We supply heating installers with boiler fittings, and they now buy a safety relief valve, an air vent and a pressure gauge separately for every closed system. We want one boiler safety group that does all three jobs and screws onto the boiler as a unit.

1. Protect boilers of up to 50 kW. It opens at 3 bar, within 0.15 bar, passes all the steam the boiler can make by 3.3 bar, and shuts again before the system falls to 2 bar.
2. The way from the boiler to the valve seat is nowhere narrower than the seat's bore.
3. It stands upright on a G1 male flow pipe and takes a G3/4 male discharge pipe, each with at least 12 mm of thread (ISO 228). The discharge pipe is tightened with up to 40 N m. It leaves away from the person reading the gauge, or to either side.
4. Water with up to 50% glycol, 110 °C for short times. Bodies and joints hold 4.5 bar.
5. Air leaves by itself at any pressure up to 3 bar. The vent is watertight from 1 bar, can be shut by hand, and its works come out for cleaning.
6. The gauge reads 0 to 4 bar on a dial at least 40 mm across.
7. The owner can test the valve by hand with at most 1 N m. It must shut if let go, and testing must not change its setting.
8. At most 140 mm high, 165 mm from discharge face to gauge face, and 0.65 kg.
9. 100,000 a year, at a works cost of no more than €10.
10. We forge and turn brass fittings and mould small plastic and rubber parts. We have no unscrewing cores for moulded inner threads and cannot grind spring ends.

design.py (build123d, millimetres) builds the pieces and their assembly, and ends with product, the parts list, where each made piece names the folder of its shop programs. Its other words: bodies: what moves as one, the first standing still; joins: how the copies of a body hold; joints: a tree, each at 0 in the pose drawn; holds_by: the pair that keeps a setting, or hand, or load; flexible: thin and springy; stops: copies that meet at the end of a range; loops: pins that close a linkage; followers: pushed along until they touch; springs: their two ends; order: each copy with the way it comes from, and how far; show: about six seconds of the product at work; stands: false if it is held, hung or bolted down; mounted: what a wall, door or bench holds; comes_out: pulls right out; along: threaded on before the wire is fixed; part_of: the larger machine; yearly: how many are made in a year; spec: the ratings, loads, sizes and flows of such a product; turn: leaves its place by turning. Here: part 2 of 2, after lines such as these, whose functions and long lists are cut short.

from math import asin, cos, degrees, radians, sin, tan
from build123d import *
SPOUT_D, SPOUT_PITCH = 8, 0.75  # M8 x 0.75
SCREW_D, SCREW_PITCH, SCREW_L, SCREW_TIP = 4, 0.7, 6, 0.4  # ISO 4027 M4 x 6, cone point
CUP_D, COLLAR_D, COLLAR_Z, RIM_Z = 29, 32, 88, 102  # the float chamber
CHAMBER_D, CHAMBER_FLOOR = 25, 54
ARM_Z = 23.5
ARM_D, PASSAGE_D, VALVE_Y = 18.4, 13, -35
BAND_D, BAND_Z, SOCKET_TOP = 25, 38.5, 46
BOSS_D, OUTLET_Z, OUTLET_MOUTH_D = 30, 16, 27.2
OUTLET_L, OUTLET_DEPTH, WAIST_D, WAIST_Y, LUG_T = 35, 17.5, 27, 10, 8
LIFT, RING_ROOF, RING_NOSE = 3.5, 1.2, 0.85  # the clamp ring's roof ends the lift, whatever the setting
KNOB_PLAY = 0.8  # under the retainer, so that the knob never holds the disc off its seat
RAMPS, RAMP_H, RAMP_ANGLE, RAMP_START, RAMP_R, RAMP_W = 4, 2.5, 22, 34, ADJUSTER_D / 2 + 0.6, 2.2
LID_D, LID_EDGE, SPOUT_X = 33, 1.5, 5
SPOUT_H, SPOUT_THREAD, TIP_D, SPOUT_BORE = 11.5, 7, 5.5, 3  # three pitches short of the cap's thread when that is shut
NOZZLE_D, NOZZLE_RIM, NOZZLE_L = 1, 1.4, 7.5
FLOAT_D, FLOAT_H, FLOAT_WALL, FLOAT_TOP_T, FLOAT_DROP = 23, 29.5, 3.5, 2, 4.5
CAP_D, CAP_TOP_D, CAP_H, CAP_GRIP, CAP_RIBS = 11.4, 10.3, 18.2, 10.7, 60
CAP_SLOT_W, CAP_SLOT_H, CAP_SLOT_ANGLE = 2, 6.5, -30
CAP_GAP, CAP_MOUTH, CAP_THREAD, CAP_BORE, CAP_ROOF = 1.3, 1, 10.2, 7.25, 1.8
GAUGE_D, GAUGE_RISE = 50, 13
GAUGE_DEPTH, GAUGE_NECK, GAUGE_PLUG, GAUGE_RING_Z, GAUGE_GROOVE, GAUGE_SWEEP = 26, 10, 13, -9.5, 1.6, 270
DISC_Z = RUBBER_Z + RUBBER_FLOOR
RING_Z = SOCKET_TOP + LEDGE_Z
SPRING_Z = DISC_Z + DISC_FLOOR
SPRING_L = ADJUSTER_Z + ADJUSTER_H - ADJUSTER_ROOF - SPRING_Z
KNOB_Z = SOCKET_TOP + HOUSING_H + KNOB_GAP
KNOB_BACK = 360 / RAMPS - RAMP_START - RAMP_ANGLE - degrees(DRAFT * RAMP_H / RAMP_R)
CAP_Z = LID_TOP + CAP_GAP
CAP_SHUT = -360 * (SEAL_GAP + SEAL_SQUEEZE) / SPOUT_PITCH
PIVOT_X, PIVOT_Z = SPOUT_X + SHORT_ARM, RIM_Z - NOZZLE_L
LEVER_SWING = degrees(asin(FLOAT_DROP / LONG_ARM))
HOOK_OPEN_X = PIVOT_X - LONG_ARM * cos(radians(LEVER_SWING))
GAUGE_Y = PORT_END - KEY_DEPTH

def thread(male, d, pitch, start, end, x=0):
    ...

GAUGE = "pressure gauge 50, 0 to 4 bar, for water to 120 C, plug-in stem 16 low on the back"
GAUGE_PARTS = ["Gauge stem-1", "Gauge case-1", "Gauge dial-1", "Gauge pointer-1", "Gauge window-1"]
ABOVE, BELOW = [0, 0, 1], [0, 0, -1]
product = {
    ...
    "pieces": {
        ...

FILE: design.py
        "Lever": {"folder": "lever", "material": "PPS-GF40", "finish": "#e8e2d0 plastic"},
        "Shutter": {"folder": "shutter", "material": "rubber EPDM", "finish": "black rubber"},
        "Float": {"folder": "float", "material": "PP", "finish": "white plastic"},
        "Float top": {"folder": "float_top", "material": "PP", "finish": "white plastic"},
        "Vent cap": {"folder": "vent_cap", "material": "PA6", "finish": "#2b2b2d plastic", "threads": [thread(False, SPOUT_D, SPOUT_PITCH, CAP_MOUTH, CAP_THREAD)]},

        "Cap seal": {"folder": "cap_seal", "material": "rubber EPDM", "finish": "black rubber"},
        "Gauge clip": {"folder": "gauge_clip", "material": "stainless spring steel 301", "finish": "stainless steel", "flexible": True},
        "Set screw": {"bought": "set screw ISO 4027 M4x6, cone point", "material": "stainless steel 304", "finish": "blackened steel", "grams": 0.4,
                      "threads": [thread(True, SCREW_D, SCREW_PITCH, 0, (SCREW_D - SCREW_TIP) / 2 - SCREW_L)]},
        "Retainer": {"bought": "toothed push-on retainer for a 4 mm shaft", "material": "stainless spring steel 301", "finish": "stainless steel", "grams": 0.15, "flexible": True},
        "Lever pin": {"bought": "half-length grooved pin ISO 8745 1.5x12", "material": "stainless steel 303", "finish": "stainless steel", "grams": 0.17},
        "Float pin": {"bought": "half-length grooved pin ISO 8745 1.5x8", "material": "stainless steel 303", "finish": "stainless steel", "grams": 0.11},
        "Spigot O-ring": {"bought": "ORING 16x1.5", "material": "rubber EPDM"},
        "Plate O-ring": {"bought": "ORING 23x1.5", "material": "rubber EPDM"},
        "Gauge O-ring": {"bought": "ORING 13x1.5", "material": "rubber EPDM"},
        "Gauge stem": {"bought": GAUGE, "material": "brass", "finish": "brass", "grams": 36},
        "Gauge case": {"bought": GAUGE, "material": "ABS", "finish": "#232325 plastic", "grams": 28},
        "Gauge dial": {"bought": GAUGE, "material": "aluminium", "finish": "white paint", "grams": 2},
        "Gauge pointer": {"bought": GAUGE, "material": "aluminium", "finish": "black paint", "grams": 0.2},
        "Gauge window": {"bought": GAUGE, "material": "PC", "finish": "clear", "grams": 3},
    },
    "bodies": {
        "frame": ["Manifold-1"],
        "stem": ["Stem-1", "Disc-1", "Diaphragm-1", "Retainer-1"],
        "knob": ["Knob-1", "Knob cap-1"],
        "lever": ["Lever-1", "Shutter-1", "Float pin-1"],
        "float": ["Float-1", "Float top-1"],
        "cap": ["Vent cap-1", "Cap seal-1"],
        "pointer": ["Gauge pointer-1"],
    },
    "joins": [
        ["Disc-1", "Stem-1", "overmould"],
        ["Diaphragm-1", "Disc-1", "snap"],
        ["Retainer-1", "Stem-1", "snap"],
        ["Spring cover-1", "Valve housing-1", "glue"],  # locking compound on the brass thread
        ["Adjuster-1", "Spring cover-1", "weld"],  # fused with a hot tip at the thread's mouth once set, which also seals the setting
        ["Knob cap-1", "Knob-1", "snap"],
        ["Shutter-1", "Lever-1", "snap"],
        ["Lever pin-1", "Valve plate-1", "press"],
        ["Float pin-1", "Lever-1", "press"],
        ["Float top-1", "Float-1", "weld"],
        ["Cap seal-1", "Vent cap-1", "press"],
        ["Gauge clip-1", "Gauge stem-1", "snap"],
    ],
    "joints": [
        {"name": "lift", "type": "slide", "on": "frame", "moves": "stem", "at": [0, VALVE_Y, DISC_Z], "axis": ABOVE, "range": [0, LIFT]},
        # Clockwise the noses stop at the ramps' steep ends; anticlockwise the knob turns without end and lifts four times a turn
        {"name": "knob", "type": "turn-slide", "on": "frame", "moves": "knob", "at": [0, VALVE_Y, KNOB_Z], "axis": ABOVE,
         "range": {"turn": [-KNOB_BACK, 360], "slide": [0, LIFT + KNOB_PLAY]}},
        {"name": "lever", "type": "hinge", "on": "frame", "moves": "lever", "at": [PIVOT_X, 0, PIVOT_Z], "axis": [0, 1, 0], "range": [0, LEVER_SWING], "holds_by": "load"},
        {"name": "float", "type": "slide", "on": "frame", "moves": "float", "at": [0, 0, CHAMBER_FLOOR], "axis": ABOVE, "range": [0, FLOAT_DROP], "holds_by": "load"},
        {"name": "cap", "type": "screw", "on": "frame", "moves": "cap", "at": [SPOUT_X, 0, CAP_Z], "axis": ABOVE, "pitch": SPOUT_PITCH,
         "range": [CAP_SHUT, 360 * (RIM_Z + SPOUT_H - CAP_Z - CAP_MOUTH) / SPOUT_PITCH], "comes_out": True},
        {"name": "pointer", "type": "hinge", "on": "frame", "moves": "pointer", "at": [0, GAUGE_Y + GAUGE_NECK + GAUGE_DEPTH, ARM_Z + GAUGE_RISE], "axis": [0, -1, 0],
         "range": [0, GAUGE_SWEEP], "holds_by": "load"},
    ],
    "stops": [
        {"joint": "lift", "at": 0, "between": ["Diaphragm-1", "Valve housing-1"]},
        {"joint": "lift", "at": LIFT, "between": ["Disc-1", "Clamp ring-1"]},
        {"joint": "float", "at": 0, "between": ["Float-1", "Manifold-1"]},
        {"joint": "lever", "at": LEVER_SWING, "between": ["Shutter-1", "Valve plate-1"]},
        {"joint": "cap", "at": CAP_SHUT, "between": ["Cap seal-1", "Valve plate-1"]},
    ],
    "loops": [{"type": "slot", "between": ["float", "lever"], "at": [HOOK_OPEN_X, 0, PIVOT_Z - FLOAT_DROP], "axis": [0, 1, 0], "along": [1, 0, 0]}],
    "followers": [
        {"joint": "knob.slide", "between": ["Knob-1", "Spring cover-1"], "toward": -1},
        {"joint": "lift", "between": ["Retainer-1", "Knob-1"], "toward": -1},
    ],
    "springs": [
        {"copy": "Spring-1", "from": ["stem", [0, VALVE_Y, SPRING_Z]], "to": ["frame", [0, VALVE_Y, SPRING_Z + SPRING_L]]},
        # The diaphragm's fold is a soft spring of about 1.8 N/mm between its floor, which goes with the disc, and its clamped rim
        {"copy": "Diaphragm-1", "from": ["stem", [0, VALVE_Y, DISC_Z]], "to": ["frame", [0, VALVE_Y, RING_Z]]},
    ],
    "order": [
        {"group": "plunger", "steps": [
            {"put": ["Stem-1"]},
            {"put": ["Disc-1"], "from": ABOVE, "travel": 40},
            {"put": ["Diaphragm-1"], "from": BELOW, "travel": 25}]},
        {"group": "valve", "steps": [
            {"put": ["Valve housing-1"]},
            {"put": ["@plunger"], "from": ABOVE, "travel": 35},
            {"put": ["Clamp ring-1"], "from": ABOVE, "travel": 25},
            {"put": ["Spring cover-1"], "from": ABOVE, "travel": 25},
            {"put": ["Spring-1"], "from": ABOVE, "travel": 40},
            {"put": ["Adjuster-1"], "from": ABOVE, "travel": 30},
            {"put": ["Knob-1"], "from": ABOVE, "travel": 20},
            {"put": ["Retainer-1"], "from": ABOVE, "travel": 10},
            {"put": ["Knob cap-1"], "from": ABOVE, "travel": 10},
            {"put": ["Spigot O-ring-1"], "from": BELOW, "travel": 10}]},
        {"group": "float", "steps": [{"put": ["Float-1"]}, {"put": ["Float top-1"], "from": ABOVE, "travel": 30}]},
        {"group": "lever", "steps": [
            {"put": ["Lever-1"]},
            {"put": ["Shutter-1"], "from": ABOVE, "travel": 10},
            {"put": ["@float"], "from": BELOW, "travel": 10},
            {"put": ["Float pin-1"], "from": [0, -1, 0], "travel": 15}]},
        {"group": "vent", "steps": [
            {"put": ["Valve plate-1"]},
            {"put": ["Plate O-ring-1"], "from": BELOW, "travel": 12},
            {"put": ["@lever"], "from": BELOW, "travel": 10},
            {"put": ["Lever pin-1"], "from": [0, -1, 0], "travel": 25},
            {"put": ["Vent lid-1"], "from": ABOVE, "travel": 35}]},
        {"group": "cap", "steps": [{"put": ["Vent cap-1"]}, {"put": ["Cap seal-1"], "from": BELOW, "travel": 20}]},
        {"group": "gauge", "steps": [{"put": GAUGE_PARTS}, {"put": ["Gauge O-ring-1"], "from": [0, -1, 0], "travel": 10}]},
        {"put": ["Manifold-1"]},
        {"put": ["@vent"], "from": ABOVE, "travel": 50},
        {"put": ["@cap"], "from": ABOVE, "travel": 20},
        {"put": ["@valve"], "from": ABOVE, "travel": 20},
        {"put": ["Set screw-1"], "from": [0, -1, 0], "travel": 25},
        {"put": ["@gauge"], "from": [0, 1, 0], "travel": 20},
        {"put": ["Gauge clip-1"], "from": [1, 0, 0], "travel": 25},
    ],
    "show": [
        {"move": {"lever": LEVER_SWING}, "seconds": 1},
        {"move": {"pointer": GAUGE_SWEEP * 3 / 4}, "seconds": 1.2},
        {"move": {"knob.turn": RAMP_START + RAMP_ANGLE - 0.5, "pointer": GAUGE_SWEEP * 3 / 8}, "seconds": 2},  # just short of the crest
        {"move": {"knob.turn": 360 / RAMPS}, "seconds": 0.4},
        {"move": {"lever": 0, "cap": 360}, "seconds": 0.8},
        {"move": {"lever": LEVER_SWING, "cap": 0}, "seconds": 0.8},
    ],
    "stands": False,
    "mounted": ["Manifold-1"],
    "part_of": "heating boiler",

    "spec": {
        "size": [50, None, 125],
        "mates": [["Manifold-1", "G1"], ["Valve housing-1", "G3/4"]],
        "loads": [{"in": "Manifold-1", "bar": 4.5}, {"in": "Valve housing-1", "bar": 4.5}],
        "work": [{"drive": "knob.turn", "by": "hand", "out": "lift", "travel": RAMP_H - KNOB_PLAY}],
        "flows": [
            {"of": "water", "bar": 3.3, "in": [0, 0, 3], "out": [0, VALVE_Y - OUTLET_L + 3, SOCKET_TOP + OUTLET_Z], "bore": 10,
             "open": {"lift": LIFT, "lever": LEVER_SWING}, "shut": {"lift": 0, "lever": LEVER_SWING}},
            {"of": "air", "bar": 3, "in": [0, 0, 3], "out": [SPOUT_X + 4 * cos(radians(CAP_SLOT_ANGLE)), 4 * sin(radians(CAP_SLOT_ANGLE)), CAP_Z + CAP_H - CAP_SLOT_H / 2],
             "bore": NOZZLE_D, "open": {"lever": 0}, "shut": {"lever": LEVER_SWING}}],
    },
}
